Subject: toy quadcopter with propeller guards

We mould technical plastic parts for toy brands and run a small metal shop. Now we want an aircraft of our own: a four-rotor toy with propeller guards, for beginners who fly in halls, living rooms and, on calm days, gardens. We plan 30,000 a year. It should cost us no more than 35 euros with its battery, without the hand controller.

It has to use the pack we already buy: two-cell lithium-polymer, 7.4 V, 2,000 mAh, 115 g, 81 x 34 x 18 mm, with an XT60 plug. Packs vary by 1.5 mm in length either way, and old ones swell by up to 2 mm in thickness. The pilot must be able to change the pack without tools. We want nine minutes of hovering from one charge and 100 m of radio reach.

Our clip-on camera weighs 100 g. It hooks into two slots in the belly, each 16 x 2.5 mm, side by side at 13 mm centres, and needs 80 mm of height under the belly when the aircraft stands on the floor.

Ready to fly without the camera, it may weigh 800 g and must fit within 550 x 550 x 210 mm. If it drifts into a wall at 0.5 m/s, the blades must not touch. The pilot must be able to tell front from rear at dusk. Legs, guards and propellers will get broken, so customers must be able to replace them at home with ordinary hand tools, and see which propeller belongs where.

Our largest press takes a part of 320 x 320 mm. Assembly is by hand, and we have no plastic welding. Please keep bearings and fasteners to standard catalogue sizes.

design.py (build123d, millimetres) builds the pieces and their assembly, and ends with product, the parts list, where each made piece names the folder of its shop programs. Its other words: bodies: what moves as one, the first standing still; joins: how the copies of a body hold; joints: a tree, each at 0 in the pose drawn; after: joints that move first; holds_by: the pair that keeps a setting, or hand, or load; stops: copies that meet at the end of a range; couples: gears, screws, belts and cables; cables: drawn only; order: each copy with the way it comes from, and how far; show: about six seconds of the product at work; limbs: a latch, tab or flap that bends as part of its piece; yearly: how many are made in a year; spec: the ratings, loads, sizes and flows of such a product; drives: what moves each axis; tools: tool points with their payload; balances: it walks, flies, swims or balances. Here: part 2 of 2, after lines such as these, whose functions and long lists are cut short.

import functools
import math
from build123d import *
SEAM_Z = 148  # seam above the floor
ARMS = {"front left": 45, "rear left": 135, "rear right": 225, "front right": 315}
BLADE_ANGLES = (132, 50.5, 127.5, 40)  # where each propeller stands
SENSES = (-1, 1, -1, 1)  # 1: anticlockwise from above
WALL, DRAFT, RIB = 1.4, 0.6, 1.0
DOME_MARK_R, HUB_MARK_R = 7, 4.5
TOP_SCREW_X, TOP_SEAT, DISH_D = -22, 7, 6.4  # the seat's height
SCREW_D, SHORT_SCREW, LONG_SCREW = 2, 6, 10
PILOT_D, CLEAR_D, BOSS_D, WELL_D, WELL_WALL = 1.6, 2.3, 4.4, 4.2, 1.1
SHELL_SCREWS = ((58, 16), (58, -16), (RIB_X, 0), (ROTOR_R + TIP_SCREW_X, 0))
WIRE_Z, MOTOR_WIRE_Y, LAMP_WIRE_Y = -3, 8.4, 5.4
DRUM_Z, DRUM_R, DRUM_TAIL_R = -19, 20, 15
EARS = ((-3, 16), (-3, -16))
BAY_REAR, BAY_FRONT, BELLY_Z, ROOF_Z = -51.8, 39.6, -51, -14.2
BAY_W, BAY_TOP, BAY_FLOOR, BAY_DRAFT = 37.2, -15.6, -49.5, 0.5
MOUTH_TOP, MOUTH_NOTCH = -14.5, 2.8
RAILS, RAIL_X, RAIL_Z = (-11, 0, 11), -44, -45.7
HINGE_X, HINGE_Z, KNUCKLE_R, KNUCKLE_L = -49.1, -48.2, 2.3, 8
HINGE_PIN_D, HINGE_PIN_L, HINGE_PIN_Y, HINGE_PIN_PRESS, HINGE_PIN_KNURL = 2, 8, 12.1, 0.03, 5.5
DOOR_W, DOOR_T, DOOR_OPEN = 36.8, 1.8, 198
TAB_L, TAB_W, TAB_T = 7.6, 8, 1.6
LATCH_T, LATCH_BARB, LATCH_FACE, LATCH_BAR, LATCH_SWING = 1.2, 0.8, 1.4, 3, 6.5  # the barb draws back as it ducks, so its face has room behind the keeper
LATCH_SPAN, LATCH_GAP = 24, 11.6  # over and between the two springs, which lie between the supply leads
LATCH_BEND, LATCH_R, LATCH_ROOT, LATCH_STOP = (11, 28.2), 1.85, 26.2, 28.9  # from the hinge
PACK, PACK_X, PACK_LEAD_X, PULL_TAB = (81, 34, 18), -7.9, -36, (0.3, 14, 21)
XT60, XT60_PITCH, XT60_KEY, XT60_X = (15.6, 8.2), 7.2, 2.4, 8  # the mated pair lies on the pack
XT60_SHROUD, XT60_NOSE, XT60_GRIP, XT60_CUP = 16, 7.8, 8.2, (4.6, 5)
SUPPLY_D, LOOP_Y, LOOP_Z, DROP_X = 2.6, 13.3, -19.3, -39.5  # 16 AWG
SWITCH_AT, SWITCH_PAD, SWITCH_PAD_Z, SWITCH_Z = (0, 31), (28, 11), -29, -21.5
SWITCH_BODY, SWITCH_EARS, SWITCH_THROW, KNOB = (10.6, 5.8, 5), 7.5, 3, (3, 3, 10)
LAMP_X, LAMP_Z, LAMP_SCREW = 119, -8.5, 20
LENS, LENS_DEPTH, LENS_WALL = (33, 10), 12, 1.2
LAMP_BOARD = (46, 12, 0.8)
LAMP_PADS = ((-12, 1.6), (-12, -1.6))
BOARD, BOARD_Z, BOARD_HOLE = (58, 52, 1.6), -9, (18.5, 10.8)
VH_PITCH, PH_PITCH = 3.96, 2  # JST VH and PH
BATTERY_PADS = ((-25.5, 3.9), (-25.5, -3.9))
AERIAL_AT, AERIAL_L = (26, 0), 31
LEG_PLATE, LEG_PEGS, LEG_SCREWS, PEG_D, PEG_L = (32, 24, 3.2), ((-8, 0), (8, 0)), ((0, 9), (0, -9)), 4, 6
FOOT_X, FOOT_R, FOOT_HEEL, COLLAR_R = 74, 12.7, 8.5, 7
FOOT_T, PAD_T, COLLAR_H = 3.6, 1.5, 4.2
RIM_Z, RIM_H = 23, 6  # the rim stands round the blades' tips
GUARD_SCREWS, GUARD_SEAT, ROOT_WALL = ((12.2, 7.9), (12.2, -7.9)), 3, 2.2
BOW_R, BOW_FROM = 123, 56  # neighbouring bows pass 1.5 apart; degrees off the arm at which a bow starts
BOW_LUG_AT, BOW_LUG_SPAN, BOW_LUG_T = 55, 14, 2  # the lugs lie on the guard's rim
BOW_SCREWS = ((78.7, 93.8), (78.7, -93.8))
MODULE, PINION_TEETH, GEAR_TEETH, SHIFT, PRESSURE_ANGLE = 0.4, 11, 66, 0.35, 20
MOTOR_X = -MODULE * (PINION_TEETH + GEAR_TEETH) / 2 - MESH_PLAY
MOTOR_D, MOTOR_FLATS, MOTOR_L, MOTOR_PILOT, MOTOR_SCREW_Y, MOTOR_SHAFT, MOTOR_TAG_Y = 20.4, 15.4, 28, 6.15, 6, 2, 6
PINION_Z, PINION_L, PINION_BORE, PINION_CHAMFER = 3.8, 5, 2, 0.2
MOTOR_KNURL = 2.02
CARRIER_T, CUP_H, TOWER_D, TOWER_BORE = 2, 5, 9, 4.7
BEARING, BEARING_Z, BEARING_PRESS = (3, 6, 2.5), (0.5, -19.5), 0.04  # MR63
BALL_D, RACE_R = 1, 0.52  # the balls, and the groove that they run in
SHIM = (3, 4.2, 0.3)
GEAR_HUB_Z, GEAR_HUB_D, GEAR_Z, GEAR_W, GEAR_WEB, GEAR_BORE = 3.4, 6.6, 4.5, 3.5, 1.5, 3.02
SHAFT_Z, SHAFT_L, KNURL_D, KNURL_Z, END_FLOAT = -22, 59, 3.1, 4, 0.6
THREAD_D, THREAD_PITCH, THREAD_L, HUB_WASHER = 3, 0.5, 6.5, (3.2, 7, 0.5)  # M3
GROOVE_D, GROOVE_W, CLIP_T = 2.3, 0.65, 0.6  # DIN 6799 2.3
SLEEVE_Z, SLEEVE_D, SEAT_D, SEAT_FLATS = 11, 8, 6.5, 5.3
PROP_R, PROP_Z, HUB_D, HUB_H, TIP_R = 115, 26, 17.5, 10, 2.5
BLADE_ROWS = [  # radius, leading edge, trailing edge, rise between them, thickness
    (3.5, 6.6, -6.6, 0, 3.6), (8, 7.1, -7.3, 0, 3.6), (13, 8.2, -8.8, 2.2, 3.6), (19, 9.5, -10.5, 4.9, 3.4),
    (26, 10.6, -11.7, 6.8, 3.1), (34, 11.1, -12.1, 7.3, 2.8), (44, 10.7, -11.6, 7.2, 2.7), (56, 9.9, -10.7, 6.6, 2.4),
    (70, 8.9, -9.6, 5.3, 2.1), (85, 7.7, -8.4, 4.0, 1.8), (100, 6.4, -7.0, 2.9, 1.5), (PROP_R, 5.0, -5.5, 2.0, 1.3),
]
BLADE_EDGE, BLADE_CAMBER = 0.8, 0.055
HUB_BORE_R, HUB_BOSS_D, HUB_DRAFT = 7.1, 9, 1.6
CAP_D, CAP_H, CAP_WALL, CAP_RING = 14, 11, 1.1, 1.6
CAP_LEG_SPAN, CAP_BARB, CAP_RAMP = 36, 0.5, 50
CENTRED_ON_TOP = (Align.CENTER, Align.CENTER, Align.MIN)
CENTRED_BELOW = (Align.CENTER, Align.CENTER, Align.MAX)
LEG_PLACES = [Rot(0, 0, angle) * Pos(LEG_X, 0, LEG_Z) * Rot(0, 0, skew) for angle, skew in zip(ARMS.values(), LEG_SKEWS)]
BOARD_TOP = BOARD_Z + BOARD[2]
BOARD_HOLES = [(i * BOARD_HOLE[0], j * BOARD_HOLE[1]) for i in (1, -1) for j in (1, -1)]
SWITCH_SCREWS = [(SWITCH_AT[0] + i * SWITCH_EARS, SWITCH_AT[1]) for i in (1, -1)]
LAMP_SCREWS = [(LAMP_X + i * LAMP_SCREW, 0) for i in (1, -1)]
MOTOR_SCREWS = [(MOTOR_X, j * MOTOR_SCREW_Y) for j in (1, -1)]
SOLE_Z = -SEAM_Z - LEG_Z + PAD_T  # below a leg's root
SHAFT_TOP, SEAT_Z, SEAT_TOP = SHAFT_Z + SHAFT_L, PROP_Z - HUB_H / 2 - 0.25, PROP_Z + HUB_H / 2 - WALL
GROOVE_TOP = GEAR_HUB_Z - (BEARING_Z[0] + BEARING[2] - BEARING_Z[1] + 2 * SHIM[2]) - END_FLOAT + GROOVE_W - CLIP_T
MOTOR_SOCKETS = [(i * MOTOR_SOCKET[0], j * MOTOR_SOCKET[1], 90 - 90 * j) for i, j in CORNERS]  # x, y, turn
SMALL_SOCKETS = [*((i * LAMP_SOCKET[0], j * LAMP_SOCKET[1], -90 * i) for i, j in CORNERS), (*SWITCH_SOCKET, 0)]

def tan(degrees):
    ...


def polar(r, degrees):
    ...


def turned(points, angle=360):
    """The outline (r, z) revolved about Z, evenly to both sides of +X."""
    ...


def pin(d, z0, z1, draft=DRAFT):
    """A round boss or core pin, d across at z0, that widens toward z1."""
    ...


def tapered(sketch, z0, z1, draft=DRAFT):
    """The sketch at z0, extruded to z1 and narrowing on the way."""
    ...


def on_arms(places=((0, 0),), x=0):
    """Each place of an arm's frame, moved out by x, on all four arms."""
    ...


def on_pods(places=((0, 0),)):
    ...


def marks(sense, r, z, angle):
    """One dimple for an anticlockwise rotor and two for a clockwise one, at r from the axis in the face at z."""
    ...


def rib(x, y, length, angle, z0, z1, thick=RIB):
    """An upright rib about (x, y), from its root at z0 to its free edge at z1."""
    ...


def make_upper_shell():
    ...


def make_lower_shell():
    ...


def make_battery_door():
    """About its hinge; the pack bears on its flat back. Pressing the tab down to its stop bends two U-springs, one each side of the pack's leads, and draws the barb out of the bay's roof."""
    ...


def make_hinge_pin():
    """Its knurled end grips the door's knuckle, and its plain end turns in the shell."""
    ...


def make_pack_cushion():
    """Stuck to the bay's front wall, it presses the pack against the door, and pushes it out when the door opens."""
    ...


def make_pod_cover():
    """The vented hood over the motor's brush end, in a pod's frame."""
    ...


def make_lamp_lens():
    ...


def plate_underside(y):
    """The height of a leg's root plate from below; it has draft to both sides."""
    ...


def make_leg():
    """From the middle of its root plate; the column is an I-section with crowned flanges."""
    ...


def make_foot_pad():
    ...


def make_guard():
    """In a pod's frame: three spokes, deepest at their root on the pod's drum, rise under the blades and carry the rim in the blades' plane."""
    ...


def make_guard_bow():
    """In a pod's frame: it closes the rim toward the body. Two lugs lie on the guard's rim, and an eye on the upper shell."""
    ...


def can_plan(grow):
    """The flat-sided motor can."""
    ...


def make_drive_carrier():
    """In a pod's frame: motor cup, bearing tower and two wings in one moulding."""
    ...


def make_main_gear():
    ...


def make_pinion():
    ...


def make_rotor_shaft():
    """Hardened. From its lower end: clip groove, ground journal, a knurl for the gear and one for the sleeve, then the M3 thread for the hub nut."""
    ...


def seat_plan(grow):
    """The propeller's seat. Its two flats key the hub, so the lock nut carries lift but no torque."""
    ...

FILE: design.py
def make_shaft_sleeve():
    """Moulded round the shaft, whose upper end is the origin."""
    foot, shoulder, top = (z - SHAFT_TOP for z in (SLEEVE_Z, SEAT_Z, SEAT_TOP))
    with BuildPart() as part:
        add(tapered(seat_plan(0), shoulder, top))
        chamfer(part.edges().group_by(Axis.Z)[-1], 0.4)
        add(pin(SLEEVE_D - 0.2, foot, shoulder))
        Cylinder(KNURL_D / 2, SHAFT_L, align=CENTRED_BELOW, mode=Mode.SUBTRACT)
    return part.part


# ================================================================ propellers
def blade_line(row, lift, bulge):
    """A curve across the blade from its trailing to its leading edge, lift above the camber line at the edges and bulge more between them."""
    r, lead, trail, rise, _ = row
    camber = BLADE_CAMBER * (lead - trail) * min(rise, 1)
    poles = ((0, 0), (0.4, 0.75), (0.88, 1.85), (1, 0))
    return [(r, trail + (lead - trail) * f, rise * (f - 0.5) + lift + (camber + bulge) * k) for f, k in poles]


def blade():
    """One blade of the anticlockwise propeller along +X."""
    sections = []
    for row in BLADE_ROWS:
        bulge = (row[4] - BLADE_EDGE) / 2
        back, face = blade_line(row, BLADE_EDGE / 2, bulge), blade_line(row, -BLADE_EDGE / 2, -bulge)
        sections.append(Face(Wire([Edge.make_bezier(*back), Edge.make_line(back[-1], face[-1]), Edge.make_bezier(*face[::-1]), Edge.make_line(face[0], back[0])])))
    _, lead, trail, *_ = BLADE_ROWS[-1]
    with BuildPart() as part:
        loft(sections)
        with BuildSketch() as tip:
            Polygon((0, trail - 35), (PROP_R - 0.01, trail + 0.6), (PROP_R - 0.01, lead - 0.6), (0, lead + 35), align=None)
            fillet(tip.vertices().group_by(Axis.X)[-1], TIP_R)
        extrude(amount=HUB_H, both=True, mode=Mode.INTERSECT)
    return part.part


@functools.cache
def plain_propeller():
    """Turns anticlockwise. The hub is cored from below, and has two windows for the cap's legs."""
    r, half, web = HUB_D / 2, HUB_H / 2, HUB_H / 2 - WALL
    lean = half * tan(HUB_DRAFT + 1)
    with BuildPart() as core:
        add(pin(2 * HUB_BORE_R, web, -half, HUB_DRAFT))
        add([pin(HUB_BOSS_D, -half, web, HUB_DRAFT), rib(0, 0, HUB_D, 0, web, -half + 1)], mode=Mode.SUBTRACT)
        add(tapered(seat_plan(0.05), -half, web))
        add(turned([(0, -half), (SEAT_D / 2 + 0.45, -half), (SEAT_FLATS / 2 - 0.2, -half + 1.25), (0, -half + 1.25)]))
        with PolarLocations(0, 2, 90):
            add(turned([(HUB_BORE_R - 1.9, web), (HUB_BORE_R, web), (HUB_BORE_R, half), (HUB_BORE_R - 1.9, half)], CAP_LEG_SPAN + 6))
        Cylinder(THREAD_D / 2 + 0.2, HUB_H)
    with BuildPart() as part:
        add(turned([(0, -half), (r - lean, -half), (r, 0), (r - lean, half - 0.4), (r - 0.6, half), (0, half)]))
        with PolarLocations(0, 2):
            add(blade())
        add(core.part, mode=Mode.SUBTRACT)
    return part.part


def make_propeller_a():
    """Turns anticlockwise."""
    with BuildPart() as part:
        add(plain_propeller())
        add(marks(1, HUB_MARK_R, HUB_H / 2, 180), mode=Mode.SUBTRACT)
    return part.part


def make_propeller_b():
    """Turns clockwise."""
    with BuildPart() as part:
        add(mirror(plain_propeller(), Plane.XZ, mode=Mode.PRIVATE))
        add(marks(-1, HUB_MARK_R, HUB_H / 2, 180), mode=Mode.SUBTRACT)
    return part.part


def cap_leg():
    """(r, z) of a snap leg: its outer face down to the barb, whose ramp lets a pull of 5 to 12 N take the cap off, then round the tip and up again."""
    face, mouth = CAP_D / 2, HUB_BORE_R + (HUB_H - WALL) * tan(HUB_DRAFT)
    foot, tip = face + 0.11, mouth + CAP_BARB
    start, crest = (-HUB_H - 0.05 - (r - mouth) / tan(CAP_RAMP) for r in (foot, tip))
    return [(face, 0), (foot, start), (tip, crest), (tip, crest - 0.3), (face - 0.1, crest - 1.6), (face - 0.85, crest - 1.6), (face - CAP_WALL, 0)]


def make_hub_cap():
    r = CAP_D / 2
    with BuildPart() as part:
        with BuildSketch(Plane.XZ):
            with BuildLine():
                outer = Bezier((r - 0.6, CAP_RING), (r - 0.8, 0.65 * CAP_H), (0.55 * r, CAP_H), (0, CAP_H))
                inner = Bezier((r - 0.55 - CAP_WALL, 0), (r - 0.7 - CAP_WALL, 0.62 * CAP_H), (0.45 * r, CAP_H - CAP_WALL), (0, CAP_H - CAP_WALL))
                Polyline(inner @ 0, (r, 0), (r - 0.05, CAP_RING - 0.4), outer @ 0)
                Line(inner @ 1, outer @ 1)
            make_face()
        revolve(axis=Axis.Z)
        with PolarLocations(0, 2, 90):
            add(turned(cap_leg(), CAP_LEG_SPAN))
    return part.part


# ================================================================ boards
def pin_holes(sockets, pitch):
    return [Pos(x, y) * Rot(0, 0, turn) * Pos(i * pitch / 2, 0) for x, y, turn in sockets for i in (-1, 1)]


def make_control_board():
    with BuildPart() as part:
        with BuildSketch():
            RectangleRounded(BOARD[0], BOARD[1], 2)
            for places, d in ((BOARD_HOLES, 2.2), (pin_holes(MOTOR_SOCKETS, VH_PITCH), 1.7), (pin_holes(SMALL_SOCKETS, PH_PITCH), 0.75), (BATTERY_PADS, 2.15), ([AERIAL_AT], 0.6)):
                with Locations(*places):
                    Circle(d / 2, mode=Mode.SUBTRACT)
        extrude(amount=BOARD[2])
    return part.part


def make_lamp_board():
    with BuildPart() as part:
        with BuildSketch():
            RectangleRounded(LAMP_BOARD[0], LAMP_BOARD[1], 3)
            with GridLocations(2 * LAMP_SCREW, 1, 2, 1):
                Circle(1.1, mode=Mode.SUBTRACT)
            with Locations(*LAMP_PADS):
                Circle(0.3, mode=Mode.SUBTRACT)
        extrude(amount=LAMP_BOARD[2])
    return part.part


# ================================================================ bought parts
def make_motor():
    """Can and end bell; the shaft points up from the face at z = 0, and turns clockwise with plus on the dotted tag."""
    with BuildPart() as part:
        extrude(can_plan(0), -MOTOR_L)
        chamfer(part.edges().group_by(Axis.Z)[-1], 0.4)
        add(turned([(0, -MOTOR_L - 1.5), (4, -MOTOR_L - 1.5), (4, -MOTOR_L), (MOTOR_PILOT / 2, -1), (MOTOR_PILOT / 2, 1.3), (MOTOR_PILOT / 2 - 0.3, 1.6), (0, 1.6)]))
        with Locations((0, MOTOR_TAG_Y, -MOTOR_L), (0, -MOTOR_TAG_Y, -MOTOR_L)):
            Box(2, 0.5, 3.4, align=CENTRED_BELOW)
        with Locations((3, MOTOR_TAG_Y, -MOTOR_L)):
            Cylinder(0.8, 0.3, align=CENTRED_BELOW)  # the dot
        with Locations((0, MOTOR_SCREW_Y), (0, -MOTOR_SCREW_Y)):
            Cylinder(1, 3.5, align=CENTRED_BELOW, mode=Mode.SUBTRACT)
        with Locations((0, 0, -MOTOR_L)):
            Cylinder(MOTOR_SHAFT / 2 + 0.02, 2 * MOTOR_L, align=CENTRED_ON_TOP, mode=Mode.SUBTRACT)
    return part.part


def make_motor_armature():
    """The shaft, with a straight knurl for the pinion."""
    r, knurl, top = MOTOR_SHAFT / 2, MOTOR_KNURL / 2, PINION_Z + PINION_L
    return turned([(0, -MOTOR_L), (r, -MOTOR_L), (r, PINION_Z - 0.3), (knurl, PINION_Z), (knurl, top - 0.3), (r - 0.2, top), (0, top)])


def ring(bore, outside, height):
    with BuildPart() as part:
        Cylinder(outside / 2, height, align=CENTRED_ON_TOP)
        Hole(bore / 2)
    return part.part


def ball_track(r):
    """A round section on the bearing's pitch circle."""
    with BuildPart() as part:
        with Locations((0, 0, BEARING[2] / 2)):
            Torus((BEARING[0] + BEARING[1]) / 4, r)
    return part.part


def make_bearing_outer_ring():
    r, shield, bore, width = BEARING[1] / 2, BEARING[1] / 2 - 0.45, SHIM[1] / 2 + 0.02, BEARING[2]
    with BuildPart() as part:
        add(turned([(bore, 0.2), (shield, 0.2), (shield, 0), (r, 0), (r, width), (shield, width), (shield, width - 0.2), (bore, width - 0.2)]))
        add(ball_track(BALL_D / 2))
    return part.part


def make_bearing_inner_ring():
    """The balls in its groove keep it in the outer ring."""
    with BuildPart() as part:
        add(ring(BEARING[0], SHIM[1], BEARING[2]))
        add(ball_track(RACE_R), mode=Mode.SUBTRACT)
    return part.part


def make_e_clip():
    with BuildPart() as part:
        with BuildSketch():
            Circle(3)
            Circle(GROOVE_D / 2, mode=Mode.SUBTRACT)
            Polygon((0, -0.97), (3, -1.4), (3, 1.4), (0, 0.97), align=None, mode=Mode.SUBTRACT)
        extrude(amount=CLIP_T)
    return part.part


def screw(length, head_d, head_h, point, tip_d):
    """A 2 mm pan head screw with a cross recess."""
    r = SCREW_D / 2
    with BuildPart() as part:
        add(turned([(0, -length), (tip_d / 2, -length), (r, point - length), (r, 0), (head_d / 2, 0), (head_d / 2, 0.55 * head_h), (head_d / 3, head_h), (0, head_h)]))
        with PolarLocations(0, 2, angular_range=180):
            with Locations((0, 0, head_h)):
                Box(2, 0.45, 1.8, mode=Mode.SUBTRACT)
    return part.part


def make_motor_socket():
    """JST B2P-VH: two posts and the locking wall that keys the plug."""
    with BuildPart() as part:
        with Locations((0, -0.55)):
            Box(7.86, 8.5, 3.2, align=CENTRED_ON_TOP)
        with Locations((0, 3.1)):
            Box(5.5, 1.2, 9.4, align=CENTRED_ON_TOP)
        with GridLocations(VH_PITCH, 1, 2, 1):
            with Locations((0, 0, -3)):
                Cylinder(0.8, 13.9, align=CENTRED_ON_TOP)
    return part.part


def make_motor_plug():
    """JST VHR-2N, in its socket's frame."""
    with BuildPart() as part:
        with Locations((0, -1.15, 3.2)):
            Box(7.86, 7.3, 13.3, align=CENTRED_ON_TOP)
        with GridLocations(VH_PITCH, 1, 2, 1):
            Cylinder(0.79, 11.5, align=CENTRED_ON_TOP, mode=Mode.SUBTRACT)
    return part.part


def make_small_plug(grip=0.02):
    """JST PHR-2, in its socket's frame."""
    with BuildPart() as part:
        with Locations((0, -0.55, 1.5)):
            Box(4.9 + grip, 3.5 + grip, 4.5, align=CENTRED_ON_TOP)
        with Locations((0, -2.4, 2.5)):
            Box(1, 0.8, 3.5, align=CENTRED_ON_TOP)  # key
        with Locations((0, -0.55, 6)):
            Box(5.8, 4.5, 2, align=CENTRED_ON_TOP)
    return part.part


def make_small_socket():
    """JST B2B-PH-K."""
    with BuildPart() as part:
        with Locations((0, -0.55)):
            Box(5.9, 4.5, 6, align=CENTRED_ON_TOP)
        with GridLocations(PH_PITCH, 1, 2, 1):
            Cylinder(0.33, 3, align=CENTRED_BELOW)
        add(make_small_plug(0), mode=Mode.SUBTRACT)
    return part.part


def make_aerial():
    return turned([(0, -2.4), (0.25, -2.4), (0.25, 0), (0.55, 0), (0.55, AERIAL_L - 2.4), (0, AERIAL_L - 2.4)])


def make_lock_nut():
    """ISO 10511 M3."""
    with BuildPart() as part:
        with BuildSketch():
            RegularPolygon(5.5 / 2, 6, major_radius=False)
        extrude(amount=2.4)
        add(turned([(0, 2.4), (2.6, 2.4), (2.6, 3.5), (2.2, 4), (0, 4)]))
        Hole(THREAD_D / 2)
    return part.part


def xt60_plan(inset):
    """Across an XT60, whose chamfered side, +Y, is minus."""
    with BuildSketch(Plane.YZ) as plan:
        Rectangle(XT60[0] - 2 * inset, XT60[1] - 2 * inset)
        chamfer(plan.vertices().group_by(Axis.X)[-1], XT60_KEY - 0.6 * inset)
    return plan.sketch


def xt60_cups(x, way):
    """The two solder cups in their heat-shrink sleeves."""
    return [Pos(x, side * XT60_PITCH / 2) * Rot(0, 90 * way, 0) * pin(XT60_CUP[0], 0, XT60_CUP[1], 0) for side in (1, -1)]


def make_battery_plug(grip=0.015):
    """The pack's half of the XT60 pair, from the mouth of the other half."""
    with BuildPart() as part:
        extrude(xt60_plan(0.9 - grip), XT60_NOSE)
        extrude(xt60_plan(0), -XT60_GRIP)
        add(xt60_cups(-XT60_GRIP, -1))
    return part.part


def make_battery_socket():
    """The aircraft's half of the XT60 pair, on the end of the supply lead."""
    with BuildPart() as part:
        extrude(xt60_plan(0), XT60_SHROUD)
        extrude(xt60_plan(0.9), XT60_NOSE, mode=Mode.SUBTRACT)
        add(xt60_cups(XT60_SHROUD, 1))
    return part.part


def make_battery():
    """The pull tab is a ribbon that lies folded up against the pack's rear end."""
    with BuildPart() as part:
        Box(*PACK, align=CENTRED_ON_TOP)
        fillet(part.edges(), 2)
        with Locations((-PACK[0] / 2, 0, 2.5)):
            Box(*PULL_TAB, align=(Align.MAX, Align.CENTER, Align.MIN))
    return part.part


def make_power_switch():
    """A slide switch with two ears; its face lies on z = 0."""
    with BuildPart() as part:
        with BuildSketch():
            RectangleRounded(2 * SWITCH_EARS + 4.5, SWITCH_BODY[1], 1)
            with GridLocations(2 * SWITCH_EARS, 1, 2, 1):
                Circle(CLEAR_D / 2, mode=Mode.SUBTRACT)
        extrude(amount=0.5)
        Box(*SWITCH_BODY, align=CENTRED_ON_TOP)
        with GridLocations(SWITCH_THROW, 1, 3, 1):
            Box(0.5, 1.5, SWITCH_BODY[2] + 3, align=CENTRED_ON_TOP)
        Box(KNOB[0] + SWITCH_THROW, KNOB[1] + 0.1, 1, align=CENTRED_ON_TOP, mode=Mode.SUBTRACT)
        with Locations((0, 0, 1)):
            Box(KNOB[0] + SWITCH_THROW, KNOB[1] + 1.3, 2.1, align=CENTRED_ON_TOP, mode=Mode.SUBTRACT)
    return part.part


def make_switch_slider():
    with BuildPart() as part:
        with Locations((0, 0, 1)):
            Box(KNOB[0], KNOB[1], KNOB[2] + 1, align=CENTRED_BELOW)
            Box(KNOB[0], KNOB[1] + 1.2, 2, align=CENTRED_ON_TOP)
    return part.part


# ================================================================ where things sit
SEAM = Pos(0, 0, SEAM_Z)
ARM_PLACES = [SEAM * place for place in on_arms()]
POD_PLACES = [SEAM * place for place in on_pods()]
ROTOR_PLACES = [pod * Rot(0, 0, blade - arm) for pod, blade, arm in zip(POD_PLACES, BLADE_ANGLES, ARMS.values())]
# Every arm's plus lead runs on its left, so the motors of the clockwise rotors stand half a turn round: their dotted tag takes minus.
MOTOR_PLACES = [pod * Pos(MOTOR_X, 0) * Rot(0, 0, 90 - 90 * sense) for pod, sense in zip(POD_PLACES, SENSES)]
HINGE = SEAM * Pos(HINGE_X, 0, HINGE_Z)
MOTOR_PLUGS = [SEAM * Pos(x, y, BOARD_TOP) * Rot(0, 0, turn) for x, y, turn in MOTOR_SOCKETS]
SMALL_PLUGS = [SEAM * Pos(x, y, BOARD_TOP) * Rot(0, 0, turn) for x, y, turn in SMALL_SOCKETS]
SWITCH_PLACE = SEAM * Pos(*SWITCH_AT, SWITCH_Z)
PACK_PLACE = SEAM * Pos(PACK_X, 0, RAIL_Z + (PACK_X - RAIL_X) * tan(BAY_DRAFT)) * Rot(0, -BAY_DRAFT, 0)
XT60_PLACE = PACK_PLACE * Pos(XT60_X, 0, PACK[2] + XT60[1] / 2)
LAMP_BACK = LAMP_Z + LENS_WALL + LAMP_BOARD[2]
FLIP = Rot(180, 0, 0)


def spots(places, points, z):
    return [place * Pos(x, y, z) for place in places for x, y in points]


if __name__ == "__main__":
    short, long = (screw(length, 3.8, 1.66, 1.6, 0.4) for length in (SHORT_SCREW, LONG_SCREW))
    motor_screw, hinge_pin, nut = screw(4, 4, 1.6, 0.24, 1.5), make_hinge_pin(), make_lock_nut()
    cover, lens, lamp_board, leg, pad, guard = make_pod_cover(), make_lamp_lens(), make_lamp_board(), make_leg(), make_foot_pad(), make_guard()
    bow = make_guard_bow()
    carrier, gear, pinion, shaft, sleeve = make_drive_carrier(), make_main_gear(), make_pinion(), make_rotor_shaft(), make_shaft_sleeve()
    propeller_a, propeller_b, cap, washer = make_propeller_a(), make_propeller_b(), make_hub_cap(), ring(*HUB_WASHER)
    motor, armature, clip, shim = make_motor(), make_motor_armature(), make_e_clip(), ring(SHIM[0] + 0.05, *SHIM[1:])
    outer_ring, inner_ring = make_bearing_outer_ring(), make_bearing_inner_ring()
    motor_socket, motor_plug, small_socket, small_plug = make_motor_socket(), make_motor_plug(), make_small_socket(), make_small_plug()
    hub_top, legs = PROP_Z + HUB_H / 2, [SEAM * place for place in LEG_PLACES]
    assembly = Compound(children=[
        SEAM * make_lower_shell(),  # Lower shell-1
        SEAM * make_upper_shell(),  # Upper shell-1
        HINGE * make_battery_door(),  # Battery door-1
        *[HINGE * Rot(-90 * j, 0, 0) * Pos(0, 0, HINGE_PIN_Y) * hinge_pin for j in (1, -1)],  # Hinge pin
        *[pod * cover for pod in POD_PLACES],  # Pod cover
        *[pod * guard for pod in POD_PLACES],  # Guard
        *[pod * bow for pod in POD_PLACES],  # Guard bow
        *[place * leg for place in legs],  # Leg
        *[place * Pos(FOOT_X, 0, SOLE_Z - PAD_T) * pad for place in legs],  # Foot pad
        *[arm * Pos(LAMP_X, 0, LAMP_Z) * lens for arm in ARM_PLACES],  # Lamp lens
        *[arm * Pos(LAMP_X, 0, LAMP_BACK) * FLIP * lamp_board for arm in ARM_PLACES[::3]],  # Front lamp board
        *[arm * Pos(LAMP_X, 0, LAMP_BACK) * FLIP * lamp_board for arm in ARM_PLACES[1:3]],  # Rear lamp board
        *[pod * carrier for pod in POD_PLACES],  # Drive carrier
        *[place * motor for place in MOTOR_PLACES],  # Motor
        *[pod * Pos(MOTOR_X, 0) * armature for pod in POD_PLACES],  # Motor armature
        *[pod * Pos(MOTOR_X, 0, PINION_Z) * pinion for pod in POD_PLACES],  # Pinion
        *[pod * Pos(0, 0, GEAR_Z) * Rot(0, 0, 180 / GEAR_TEETH) * gear for pod in POD_PLACES],  # Main gear
        *[pod * Pos(0, 0, SHAFT_Z) * shaft for pod in POD_PLACES],  # Rotor shaft
        *[rotor * Pos(0, 0, SHAFT_TOP) * sleeve for rotor in ROTOR_PLACES],  # Shaft sleeve
        *[pod * Pos(0, 0, z) * outer_ring for pod in POD_PLACES for z in BEARING_Z],  # Bearing outer ring
        *[pod * Pos(0, 0, z) * inner_ring for pod in POD_PLACES for z in BEARING_Z],  # Bearing inner ring
        *[pod * Pos(0, 0, z) * shim for pod in POD_PLACES for z in (BEARING_Z[0] + BEARING[2], BEARING_Z[1] - SHIM[2])],  # Shim
        *[pod * Pos(0, 0, GROOVE_TOP - GROOVE_W) * Rot(0, 0, 180) * clip for pod in POD_PLACES],  # E-clip
        *[rotor * Pos(0, 0, PROP_Z) * propeller_a for rotor in ROTOR_PLACES[1::2]],  # Propeller A
        *[rotor * Pos(0, 0, PROP_Z) * propeller_b for rotor in ROTOR_PLACES[::2]],  # Propeller B
        *[rotor * Pos(0, 0, hub_top) * washer for rotor in ROTOR_PLACES],  # Hub washer
        *[rotor * Pos(0, 0, hub_top + HUB_WASHER[2]) * nut for rotor in ROTOR_PLACES],  # Hub nut
        *[rotor * Pos(0, 0, hub_top) * cap for rotor in ROTOR_PLACES],  # Hub cap
        SEAM * Pos(0, 0, BOARD_Z) * make_control_board(),  # Control board-1
        *[place * motor_socket for place in MOTOR_PLUGS],  # Motor socket
        *[place * motor_plug for place in MOTOR_PLUGS],  # Motor plug
        *[place * small_socket for place in SMALL_PLUGS],  # Small socket
        *[place * small_plug for place in SMALL_PLUGS],  # Small plug
        SEAM * Pos(*AERIAL_AT, BOARD_TOP) * make_aerial(),  # Aerial-1
        SWITCH_PLACE * make_power_switch(),  # Power switch-1
        SWITCH_PLACE * Pos(SWITCH_THROW / 2, 0) * make_switch_slider(),  # Switch slider-1
        XT60_PLACE * make_battery_socket(),  # Battery socket-1
        XT60_PLACE * make_battery_plug(),  # Battery plug-1
        PACK_PLACE * make_battery(),  # Battery-1
        SEAM * Pos(BAY_FRONT, 0, RAIL_Z + PACK[2] / 2 + 0.7) * Rot(0, -90, 0) * make_pack_cushion(),  # Pack cushion-1
        *[spot * motor_screw for spot in spots(POD_PLACES, MOTOR_SCREWS, CARRIER_T)],  # Motor screw
        *[spot * short for spot in spots(POD_PLACES, EARS, CARRIER_T)],  # Carrier screw
        *[spot * short for spot in spots(ARM_PLACES, LAMP_SCREWS, LAMP_BACK)],  # Lamp screw
        *[spot * short for spot in spots([SEAM], BOARD_HOLES, BOARD_TOP)],  # Board screw
        *[spot * short for spot in spots([SEAM], SWITCH_SCREWS, SWITCH_Z + 0.5)],  # Switch screw
        *[spot * short for spot in spots(POD_PLACES, [(TOP_SCREW_X, 0)], TOP_SEAT + WALL)],  # Top screw
        *[spot * FLIP * short for spot in spots(ARM_PLACES, SHELL_SCREWS, -WALL)],  # Shell screw
        *[spot * FLIP * short for spot in spots(POD_PLACES, EARS, DRUM_Z - WALL)],  # Cover screw
        *[spot * FLIP * long for spot in spots(POD_PLACES, GUARD_SCREWS, DRUM_Z - GUARD_SEAT)],  # Guard screw
        *[spot * short for spot in spots(POD_PLACES, BOW_SCREWS, RIM_Z + RIM_H + BOW_LUG_T)],  # Lug screw
        *[spot * long for spot in spots(POD_PLACES, [(-BOW_R, 0)], RIM_Z + GUARD_SEAT)],  # Eye screw
        *[spot * FLIP * long for spot in spots(legs, LEG_SCREWS, plate_underside(LEG_SCREWS[0][1]))],  # Leg screw
    ])


# ================================================================ leads
UP, DOWN, REARWARD = [0, 0, 1], [0, 0, -1], [-1, 0, round(-tan(BAY_DRAFT), 4)]


def at(place, x=0.0, y=0.0, z=0.0):
    return [round(v, 3) for v in (place * Pos(x, y, z)).position]


def lead(d, colour, corners):
    """A wire along straight runs, each corner bent on 3.2 diameters."""
    points = [Vector(*corner) for corner in corners]
    ways = [(b - a).normalized() for a, b in zip(points, points[1:])]
    through = [(points[0], ways[0])]
    for corner, before, after in zip(points[1:], ways, ways[1:]):
        reach = 3.2 * d * tan(before.get_angle(after) / 2)
        through += [(corner - before * reach, before), (corner + after * reach, after)]
    through.append((points[-1], ways[-1]))
    return {"d": d, "finish": f"{colour} plastic", "through": [["frame", [round(v, 2) for v in p], [round(v, 3) for v in way]] for p, way in through]}


def pole_side(k, plug, pitch, pole):
    """The side of arm k (1 or -1) on which that pole of its plug lies."""
    return math.copysign(1, at(ARM_PLACES[k].inverse() * plug, pole * pitch)[1] - at(ARM_PLACES[k].inverse() * plug)[1])


def motor_lead(k, pole):
    arm, pod, plug, tag_z = ARM_PLACES[k], POD_PLACES[k], MOTOR_PLUGS[k], -MOTOR_L - 2.6
    side, riser = pole_side(k, plug, VH_PITCH, pole), MOTOR_X - MOTOR_FLATS / 2 - 1.9
    colour = {1: ("red", "blue"), -1: ("white", "black")}[SENSES[k]][pole > 0]
    return lead(1.3, colour, [at(plug, pole * VH_PITCH / 2, 0, 16.5), at(plug, pole * VH_PITCH / 2, 0, 23), at(arm, 50, side * 7, 9), at(arm, 78, side * MOTOR_WIRE_Y, WIRE_Z),
                              at(arm, 141, side * MOTOR_WIRE_Y, WIRE_Z), at(pod, riser, side * 2.5, -9), at(pod, riser, side * 2.5, tag_z), at(pod, MOTOR_X - 1, side * MOTOR_TAG_Y, tag_z)])


def lamp_lead(k, pole):
    arm, plug, (pad_x, pad_y) = ARM_PLACES[k], SMALL_PLUGS[k], LAMP_PADS[0]
    side = pole_side(k, plug, PH_PITCH, pole)
    return lead(0.8, "red" if pole < 0 else "black", [
        at(plug, pole * PH_PITCH / 2, -0.55, 8), at(plug, pole * PH_PITCH / 2, -0.55, 13 + pole), at(plug, pole * PH_PITCH / 2, 7.5, 13 + pole), at(arm, 52, side * 3, 0),
        at(arm, 80, side * LAMP_WIRE_Y, WIRE_Z), at(arm, 97, side * LAMP_WIRE_Y, WIRE_Z), at(arm, LAMP_X + pad_x, side * pad_y, WIRE_Z + 1), at(arm, LAMP_X + pad_x, side * pad_y, LAMP_BACK)])


def switch_lead(pole):
    plug, tag = SMALL_PLUGS[-1], SWITCH_THROW * (pole > 0)
    return lead(0.8, "red", [at(plug, pole * PH_PITCH / 2, -0.55, 8), at(plug, pole * PH_PITCH / 2, -0.55, 12), at(SWITCH_PLACE, tag, 0, BOARD_TOP + 12 - SWITCH_Z), at(SWITCH_PLACE, tag, 0, SWITCH_BODY[2] + 3)])


def supply_lead(side):
    """From the board, over its rear edge and through the roof, forward above a ledge and round to the socket. The loop unrolls, and lets the pair come 50 out of the mouth."""
    pad, cup, arch = BATTERY_PADS[side < 0], at(SEAM.inverse() * XT60_PLACE, XT60_SHROUD + XT60_CUP[1], -side * XT60_PITCH / 2), BOARD_TOP + 3.3 * SUPPLY_D
    turn, level = (cup[0] + 15, cup[2]) if side > 0 else (cup[0] + 10, LOOP_Z - 0.5)  # minus crosses over plus
    corners = [(*pad, BOARD_TOP), (*pad, arch), (DROP_X, side * LOOP_Y, arch), (DROP_X, side * LOOP_Y, LOOP_Z), (turn, side * LOOP_Y, LOOP_Z), (turn, cup[1], level), cup]
    return lead(SUPPLY_D, "red" if side > 0 else "black", [at(SEAM, *corner) for corner in corners])


def pack_lead(side):
    y, top, arch, cup = -side * XT60_PITCH / 2, PACK[2], PACK[2] + 3.3 * SUPPLY_D, XT60_X - XT60_GRIP - XT60_CUP[1]
    corners = [(PACK_LEAD_X, top), (PACK_LEAD_X, arch), (cup - 15, arch), (cup - 4, top + XT60[1] / 2), (cup, top + XT60[1] / 2)]
    return lead(SUPPLY_D, "red" if side > 0 else "black", [at(PACK_PLACE, x, y, z) for x, z in corners])

# ================================================================ the product
def copies(name, count, first=1):
    return [f"{name}-{n}" for n in range(first, first + count)]


def share(name, k, each=1):
    """The copies of a piece that belong to arm k."""
    return copies(name, each, k * each + 1)


def propeller(k):
    return f"Propeller {'A' if SENSES[k] > 0 else 'B'}-{k // 2 + 1}"


def put(names, way=None, travel=0):
    return {"put": names, "from": way, "travel": travel} if way else {"put": names}


def drive_steps(k):
    """One geared drive, built on the bench."""
    outward = [*(round(v, 4) for v in polar(1, list(ARMS.values())[k])), 0]
    outer, inner, shims = (share(name, k, 2) for name in ("Bearing outer ring", "Bearing inner ring", "Shim"))
    return [
        {"group": f"motor {k + 1}", "steps": [put(share("Motor", k) + share("Motor armature", k)), put(share("Pinion", k), UP, 10)]},
        {"group": f"spindle {k + 1}", "steps": [put(share("Rotor shaft", k)), put(share("Shaft sleeve", k), UP, 30),  # moulded on
                                                put(share("Main gear", k), DOWN, 35), put(shims[:1], DOWN, 27)]},
        {"group": f"drive {k + 1}", "steps": [
            put(share("Drive carrier", k)), put([outer[0], inner[0]], UP, 10), put([outer[1], inner[1]], DOWN, 10), put([f"@motor {k + 1}"], DOWN, 32),
            put(share("Motor screw", k, 2), UP, 12), put([f"@spindle {k + 1}"], UP, 32), put(shims[1:], DOWN, 12), put(share("E-clip", k), outward, 12)]}]


def made(folder, material, finish):
    return {"folder": folder, "material": material, "finish": finish}


def bought(name, finish, material, grams, **more):
    return {"bought": name, "finish": finish, "material": material, "grams": grams, **more}


BLACK = "#1b1c1a plastic"
MOTOR_NAME = "brushed DC motor 132 size, 7.4 V 5 A, 30000 rpm, with suppression capacitors"
BEARING_NAME = "ball bearing MR63ZZ 3x6x2.5"
SWITCH_NAME = "slide switch SS-12F15G10, 50 V 0.5 A"
SHORT_SCREWS = ("Carrier", "Lamp", "Board", "Switch", "Top", "Shell", "Cover", "Lug")
RATIO = GEAR_TEETH / PINION_TEETH
FOUR = range(len(ARMS))
ROTORS, MOTORS = [f"{arm} rotor" for arm in ARMS], [f"{arm} motor" for arm in ARMS]


def spin(*turns):
    """Each rotor's total turns in its own sense."""
    return {rotor: 360 * sense * n for rotor, sense, n in zip(ROTORS, SENSES, turns)}


product = {
    "name": "Toy quadcopter with propeller guards",
    "yearly": 30000,
    "pieces": {
        "Upper shell": made("upper_shell", "ABS", BLACK),
        "Lower shell": made("lower_shell", "ABS", BLACK),
        "Battery door": made("battery_door", "ABS", BLACK),
        "Hinge pin": made("hinge_pin", "stainless steel 304", "stainless steel"),
        "Pod cover": made("pod_cover", "ABS", BLACK),
        "Guard": made("guard", "PP-GF30", BLACK),
        "Guard bow": made("guard_bow", "PP-GF30", BLACK),
        "Leg": made("leg", "ABS", BLACK),
        "Foot pad": made("foot_pad", "rubber", "black rubber"),
        "Pack cushion": made("pack_cushion", "foam", "black foam"),
        "Lamp lens": made("lamp_lens", "PC", "clear"),
        "Front lamp board": made("front_lamp_board", "FR4", "white plastic"),
        "Rear lamp board": made("rear_lamp_board", "FR4", "white plastic"),
        "Control board": made("control_board", "FR4", "red plastic"),
        "Drive carrier": made("drive_carrier", "PA6-GF30", BLACK),
        "Pinion": made("pinion", "brass C360", "brass"),
        "Main gear": made("main_gear", "acetal (POM)", "white plastic"),
        "Rotor shaft": {**made("rotor_shaft", "bolt steel 23MnB4", "blackened steel"),
                        "threads": [{"male": True, "d": THREAD_D, "pitch": THREAD_PITCH, "from": [0, 0, SHAFT_L], "to": [0, 0, SHAFT_L - THREAD_L]}]},
        "Shaft sleeve": made("shaft_sleeve", "PC", BLACK),
        "Propeller A": made("propeller_a", "ABS", "#242526 plastic"),
        "Propeller B": made("propeller_b", "ABS", "#242526 plastic"),
        "Hub cap": made("hub_cap", "ABS", "gold"),
        "Motor": bought(MOTOR_NAME, "zinc steel", "steel", 27.1,
                        threads=[{"male": False, "d": 2, "pitch": 0.4, "from": [0, y, 0], "to": [0, y, -3.5]} for _, y in MOTOR_SCREWS]),
        "Motor armature": bought(MOTOR_NAME, "steel", "steel", 0.9),  # the shaft alone; iron and windings weigh with the can
        "Bearing outer ring": bought(BEARING_NAME, "steel", "steel", 0.2),
        "Bearing inner ring": bought(BEARING_NAME, "steel", "steel", 0.1),
        "Shim": bought("shim washer 3x4.2x0.3", "steel", "stainless steel", 0.02),
        "E-clip": {"bought": "DIN6799 2.3"},
        "Hub washer": {"bought": "ISO7089 M3"},
        "Hub nut": {"bought": "ISO10511 M3"},
        "Motor screw": {"bought": "ISO7045 M2x4"},
        **{f"{use} screw": {"bought": f"TAPPING {SCREW_D}x{SHORT_SCREW}", "finish": "blackened steel"} for use in SHORT_SCREWS},
        **{f"{use} screw": {"bought": f"TAPPING {SCREW_D}x{LONG_SCREW}", "finish": "blackened steel"} for use in ("Guard", "Leg", "Eye")},
        "Motor socket": bought("JST VH header B2P-VH, 10 A", "white plastic", "PA6", 0.6),
        "Motor plug": bought("JST VH plug VHR-2N, 10 A", "white plastic", "PA6", 0.8),
        "Small socket": bought("JST PH header B2B-PH-K, 2 A", "white plastic", "PA6", 0.15),
        "Small plug": bought("JST PH plug PHR-2, 2 A", "white plastic", "PA6", 0.15),
        "Aerial": bought("wire aerial 2.4 GHz, 31 mm", "white plastic", "copper", 0.1),
        "Power switch": bought(SWITCH_NAME, "zinc steel", "steel", 0.9),
        "Switch slider": bought(SWITCH_NAME, BLACK, "acetal (POM)", 0.2),
        "Battery socket": bought("XT60-M cable connector, 30 A, 60 A peak", "yellow plastic", "PA6", 3.2),
        "Battery plug": bought("XT60-F cable connector, 30 A, 60 A peak", "yellow plastic", "PA6", 3.4),
        # The protection board is the main fuse. The pack's short balance lead isn't drawn
        "Battery": bought("lithium-polymer battery pack 2S 7.4 V 2000 mAh 25C, with protection board, thermistor, balance socket and pull tab", "#2a4fa0 plastic", "lithium polymer", 115),
    },
    "bodies": {
        "frame": ["Lower shell-1"],
        **{ROTORS[k]: [propeller(k), *(name for piece in ("Rotor shaft", "Shaft sleeve", "Main gear", "E-clip", "Hub washer", "Hub nut", "Hub cap") for name in share(piece, k)),
                       *share("Bearing inner ring", k, 2), *share("Shim", k, 2)] for k in FOUR},
        **{MOTORS[k]: share("Motor armature", k) + share("Pinion", k) for k in FOUR},
        "door": ["Battery door-1", *copies("Hinge pin", 2)],
        "slider": ["Switch slider-1"],
    },
    # Knurls on motor shaft, rotor shaft and hinge pin are drawn smooth; their crests bite deeper than the sizes say
    "joins": [
        *[[f"{a}-{k + 1}", f"{b}-{k + 1}", how] for k in FOUR for a, b, how in (
            ("Pinion", "Motor armature", "press"), ("Main gear", "Rotor shaft", "press"), ("Shaft sleeve", "Rotor shaft", "overmould"), ("E-clip", "Rotor shaft", "snap"),
            ("Foot pad", "Leg", "glue"), ("Motor plug", "Motor socket", "press"))],
        *[[f"Hub cap-{k + 1}", propeller(k), "snap"] for k in FOUR],
        *[[name, f"Drive carrier-{k + 1}", "press"] for k in FOUR for name in share("Bearing outer ring", k, 2)],
        *[[name, f"Motor-{k + 1}", "glue"] for k in FOUR for name in share("Motor screw", k, 2)],  # thread-locking varnish
        *[[name, "Control board-1", "solder"] for name in (*copies("Motor socket", 4), *copies("Small socket", 5), "Aerial-1")],
        *[[plug, header, "press"] for plug, header in zip(copies("Small plug", 5), copies("Small socket", 5))],
        *[[name, "Battery door-1", "press"] for name in copies("Hinge pin", 2)],
        ["Battery plug-1", "Battery socket-1", "press"],
        ["Battery-1", "Lower shell-1", "rests"],  # on the bay's rails, between the cushion and the door
        ["Battery socket-1", "Battery-1", "rests"],  # between the ledges, under the roof
        ["Pack cushion-1", "Lower shell-1", "glue"],
    ],
    "joints": [
        *[{"name": ROTORS[k], "type": "hinge", "on": "frame", "moves": ROTORS[k], "at": at(POD_PLACES[k]), "axis": UP} for k in FOUR],
        *[{"name": MOTORS[k], "type": "hinge", "on": "frame", "moves": MOTORS[k], "at": at(POD_PLACES[k], MOTOR_X), "axis": UP} for k in FOUR],
        {"name": "door", "type": "hinge", "on": "frame", "moves": "door", "at": at(HINGE), "axis": [0, -1, 0], "range": [0, DOOR_OPEN],
         "after": {"catch": LATCH_SWING}, "holds_by": ["Battery door-1", "Lower shell-1"]},
        {"name": "switch", "type": "slide", "on": "frame", "moves": "slider", "at": at(SWITCH_PLACE), "axis": [1, 0, 0], "range": [-SWITCH_THROW, 0],
         "holds_by": ["Switch slider-1", "Power switch-1"]},
    ],
    # The catch bends along its whole springs: 2 to 3.5 N on the tab frees it
    "limbs": [{"name": "catch", "of": "Battery door-1", "box": [[-TAB_L - 1, -LATCH_SPAN / 2 - 0.5, LATCH_STOP + 0.1], [LATCH_BEND[0] + LATCH_R + 1, LATCH_SPAN / 2 + 0.5, MOUTH_TOP - HINGE_Z + 1]],
               "at": at(HINGE, LATCH_BEND[0] + LATCH_R - LATCH_T / 2, 0, LATCH_BEND[1]), "axis": [0, -1, 0], "range": [0, LATCH_SWING]}],
    "stops": [
        *[{"joint": "door", "at": end, "between": ["Battery door-1", "Lower shell-1"]} for end in (0, DOOR_OPEN)],
        *[{"joint": "switch", "at": end, "between": ["Switch slider-1", "Power switch-1"]} for end in (-SWITCH_THROW, 0)],
    ],
    "couples": [{"follows": MOTORS[k], "drive": ROTORS[k], "ratio": -RATIO, "between": share("Pinion", k) + share("Main gear", k)} for k in FOUR],
    # At 5 A the motor gives 7.5 mN m at 30,000 rpm; through 6:1 at 90% that is 0.04 N m at 5,000 rpm (30,000 deg/s). There a propeller takes 0.039 N m
    # and lifts 2.7 N, so four lift 1.4 times the weight. The aircraft hovers at 4,170 rpm, and with its payload at 4,430.
    "drives": [{"joint": ROTORS[k], "by": share("Motor", k) + share("Motor armature", k), "rated": 0.04, "peak": 0.08, "speed": 30000, "brake": False} for k in FOUR],
    "tools": [{"on": "Lower shell-1", "at": at(SEAM, z=BELLY_Z), "payload_kg": 0.1}],
    "balances": True,
    # Rails: VBAT, 7.4 V from the pack through the XT60 pair and 16 AWG leads: 12 A in hover, 20 A at full throttle, 40 A for a moment if all four motors are at their peak.
    #        VAUX, 7.4 V through the resettable fuse F1 (0.35 A), 0.17 A, for all thin leads.
    #        VSW, 7.4 V from VAUX through the slide switch (28 AWG pair, J10), 0.05 A, for the regulator U1.
    #        +3V3 from U1, 0.05 A, for the controller U2, the six-axis sensor U3 and the receiver U4 with its aerial.
    # Motors: each on VBAT and its own low-side MOSFET (Q1 to Q4, rated at 3 V on the gate; flyback diodes D1 to D4), by a 22 AWG pair and a VH plug (J2 to J5), 5 A.
    #         Each MOSFET stands on a 10 milliohm shunt (R15 to R18) that U2 reads: it holds a motor to 10 A, and stops all four when one draws over 7 A for 0.3 s (a blocked rotor).
    #         Q6, a P-channel MOSFET of 3 milliohm, stands in VBAT ahead of all four motors. U2 holds it on through Q7, and lets it open when a shunt carries current while its motor's gate is low.
    # Lamps: four strips on VAUX, switched by Q5, each by a 28 AWG pair and a PH plug (J6 to J9), 0.03 A.
    # Stop: opening the switch takes the gates' supply away, and resistors hold Q1 to Q4 and Q6 off; parting the XT60 pair isolates all. No brakes, no encoders.
    "cables": [
        *[wire(k, pole) for wire in (motor_lead, lamp_lead) for k in FOUR for pole in (-1, 1)],
        *[wire(pole) for wire in (switch_lead, supply_lead, pack_lead) for pole in (-1, 1)],
    ],
    "order": [
        *[step for k in FOUR for step in drive_steps(k)],
        # The supply lead with its socket is soldered to the board on the bench, and drops through the roof's window as the board goes in;
        # here the socket is listed with the pack, on which it comes to lie
        {"group": "pack", "steps": [put(["Battery-1"]), put(["Battery socket-1"], UP, 10), put(["Battery plug-1"], REARWARD, 10)]},
        {"group": "controller", "steps": [put(["Control board-1"]), put([*copies("Motor socket", 4), *copies("Small socket", 5), "Aerial-1"], UP, 10)]},
        *[{"group": f"leg {k + 1}", "steps": [put(share("Leg", k)), put(share("Foot pad", k), DOWN, 5)]} for k in FOUR],
        put(["Lower shell-1"]),
        put(copies("Lamp lens", 4), UP, 25),
        put(copies("Front lamp board", 2) + copies("Rear lamp board", 2), UP, 15),
        put(copies("Lamp screw", 8), UP, 20),
        put(["Power switch-1", "Switch slider-1"], UP, 35),
        put(copies("Switch screw", 2), UP, 30),
        put(["Pack cushion-1"], [-1, 0, 0], 100),
        *[put([f"@drive {k + 1}"], UP, 35) for k in FOUR],
        put(copies("Carrier screw", 8), UP, 35),
        put(["@controller"], UP, 15),
        put(copies("Board screw", 4), UP, 35),
        put(copies("Motor plug", 4) + copies("Small plug", 5), UP, 30),
        put(["Upper shell-1"], UP, 42),
        put(copies("Shell screw", 16), DOWN, 48),
        put(copies("Top screw", 4), UP, 30),
        put(copies("Pod cover", 4), DOWN, 25),
        put(copies("Cover screw", 8), DOWN, 30),
        put(copies("Guard", 4), DOWN, 70),
        put(copies("Guard screw", 8), DOWN, 30),
        put(copies("Guard bow", 4), UP, 30),
        put(copies("Lug screw", 8) + copies("Eye screw", 4), UP, 20),
        put(["@pack"], REARWARD, 100),
        put(["Battery door-1"], [-1, 0, 0], 25),
        put(["Hinge pin-1"], [0, 1, 0], 12),
        put(["Hinge pin-2"], [0, -1, 0], 12),
        *[put([f"@leg {k + 1}"], DOWN, 25) for k in FOUR],
        put(copies("Leg screw", 8), DOWN, 25),
        put([propeller(k) for k in FOUR], UP, 20),
        put(copies("Hub washer", 4), UP, 10),
        put(copies("Hub nut", 4), UP, 12),
        put(copies("Hub cap", 4), UP, 18),
    ],
    "show": [
        {"move": {"switch": -SWITCH_THROW}, "seconds": 0.2},
        {"move": {"catch": LATCH_SWING}, "seconds": 0.2},
        {"move": {"door": DOOR_OPEN}, "seconds": 0.6},
        {"move": {"door": 0}, "seconds": 0.6},
        {"move": {"catch": 0}, "seconds": 0.2},
        {"move": {"switch": 0}, "seconds": 0.2},
        {"light": True, "seconds": 0.3},
        {"move": spin(1, 1, 1, 1), "seconds": 1, "steady": True},  # idle
        {"move": spin(4, 4, 4, 4), "seconds": 1.2, "steady": True},  # climb
        {"move": spin(6, 7, 7, 6), "seconds": 1, "steady": True},  # pitch forward: the rear pair runs faster
        {"move": spin(9, 9, 10, 8), "seconds": 1, "steady": True},  # yaw: one diagonal runs faster
    ],
    "spec": {"grams": 600, "size": [497, 497, 190], "volts": 7.4, "watts": 86, "run_hours": 0.15,
             "loads": [{"on": propeller(k), "newtons": 2.7, "way": UP, "at": at(POD_PLACES[k], z=PROP_Z)} for k in FOUR]},
}
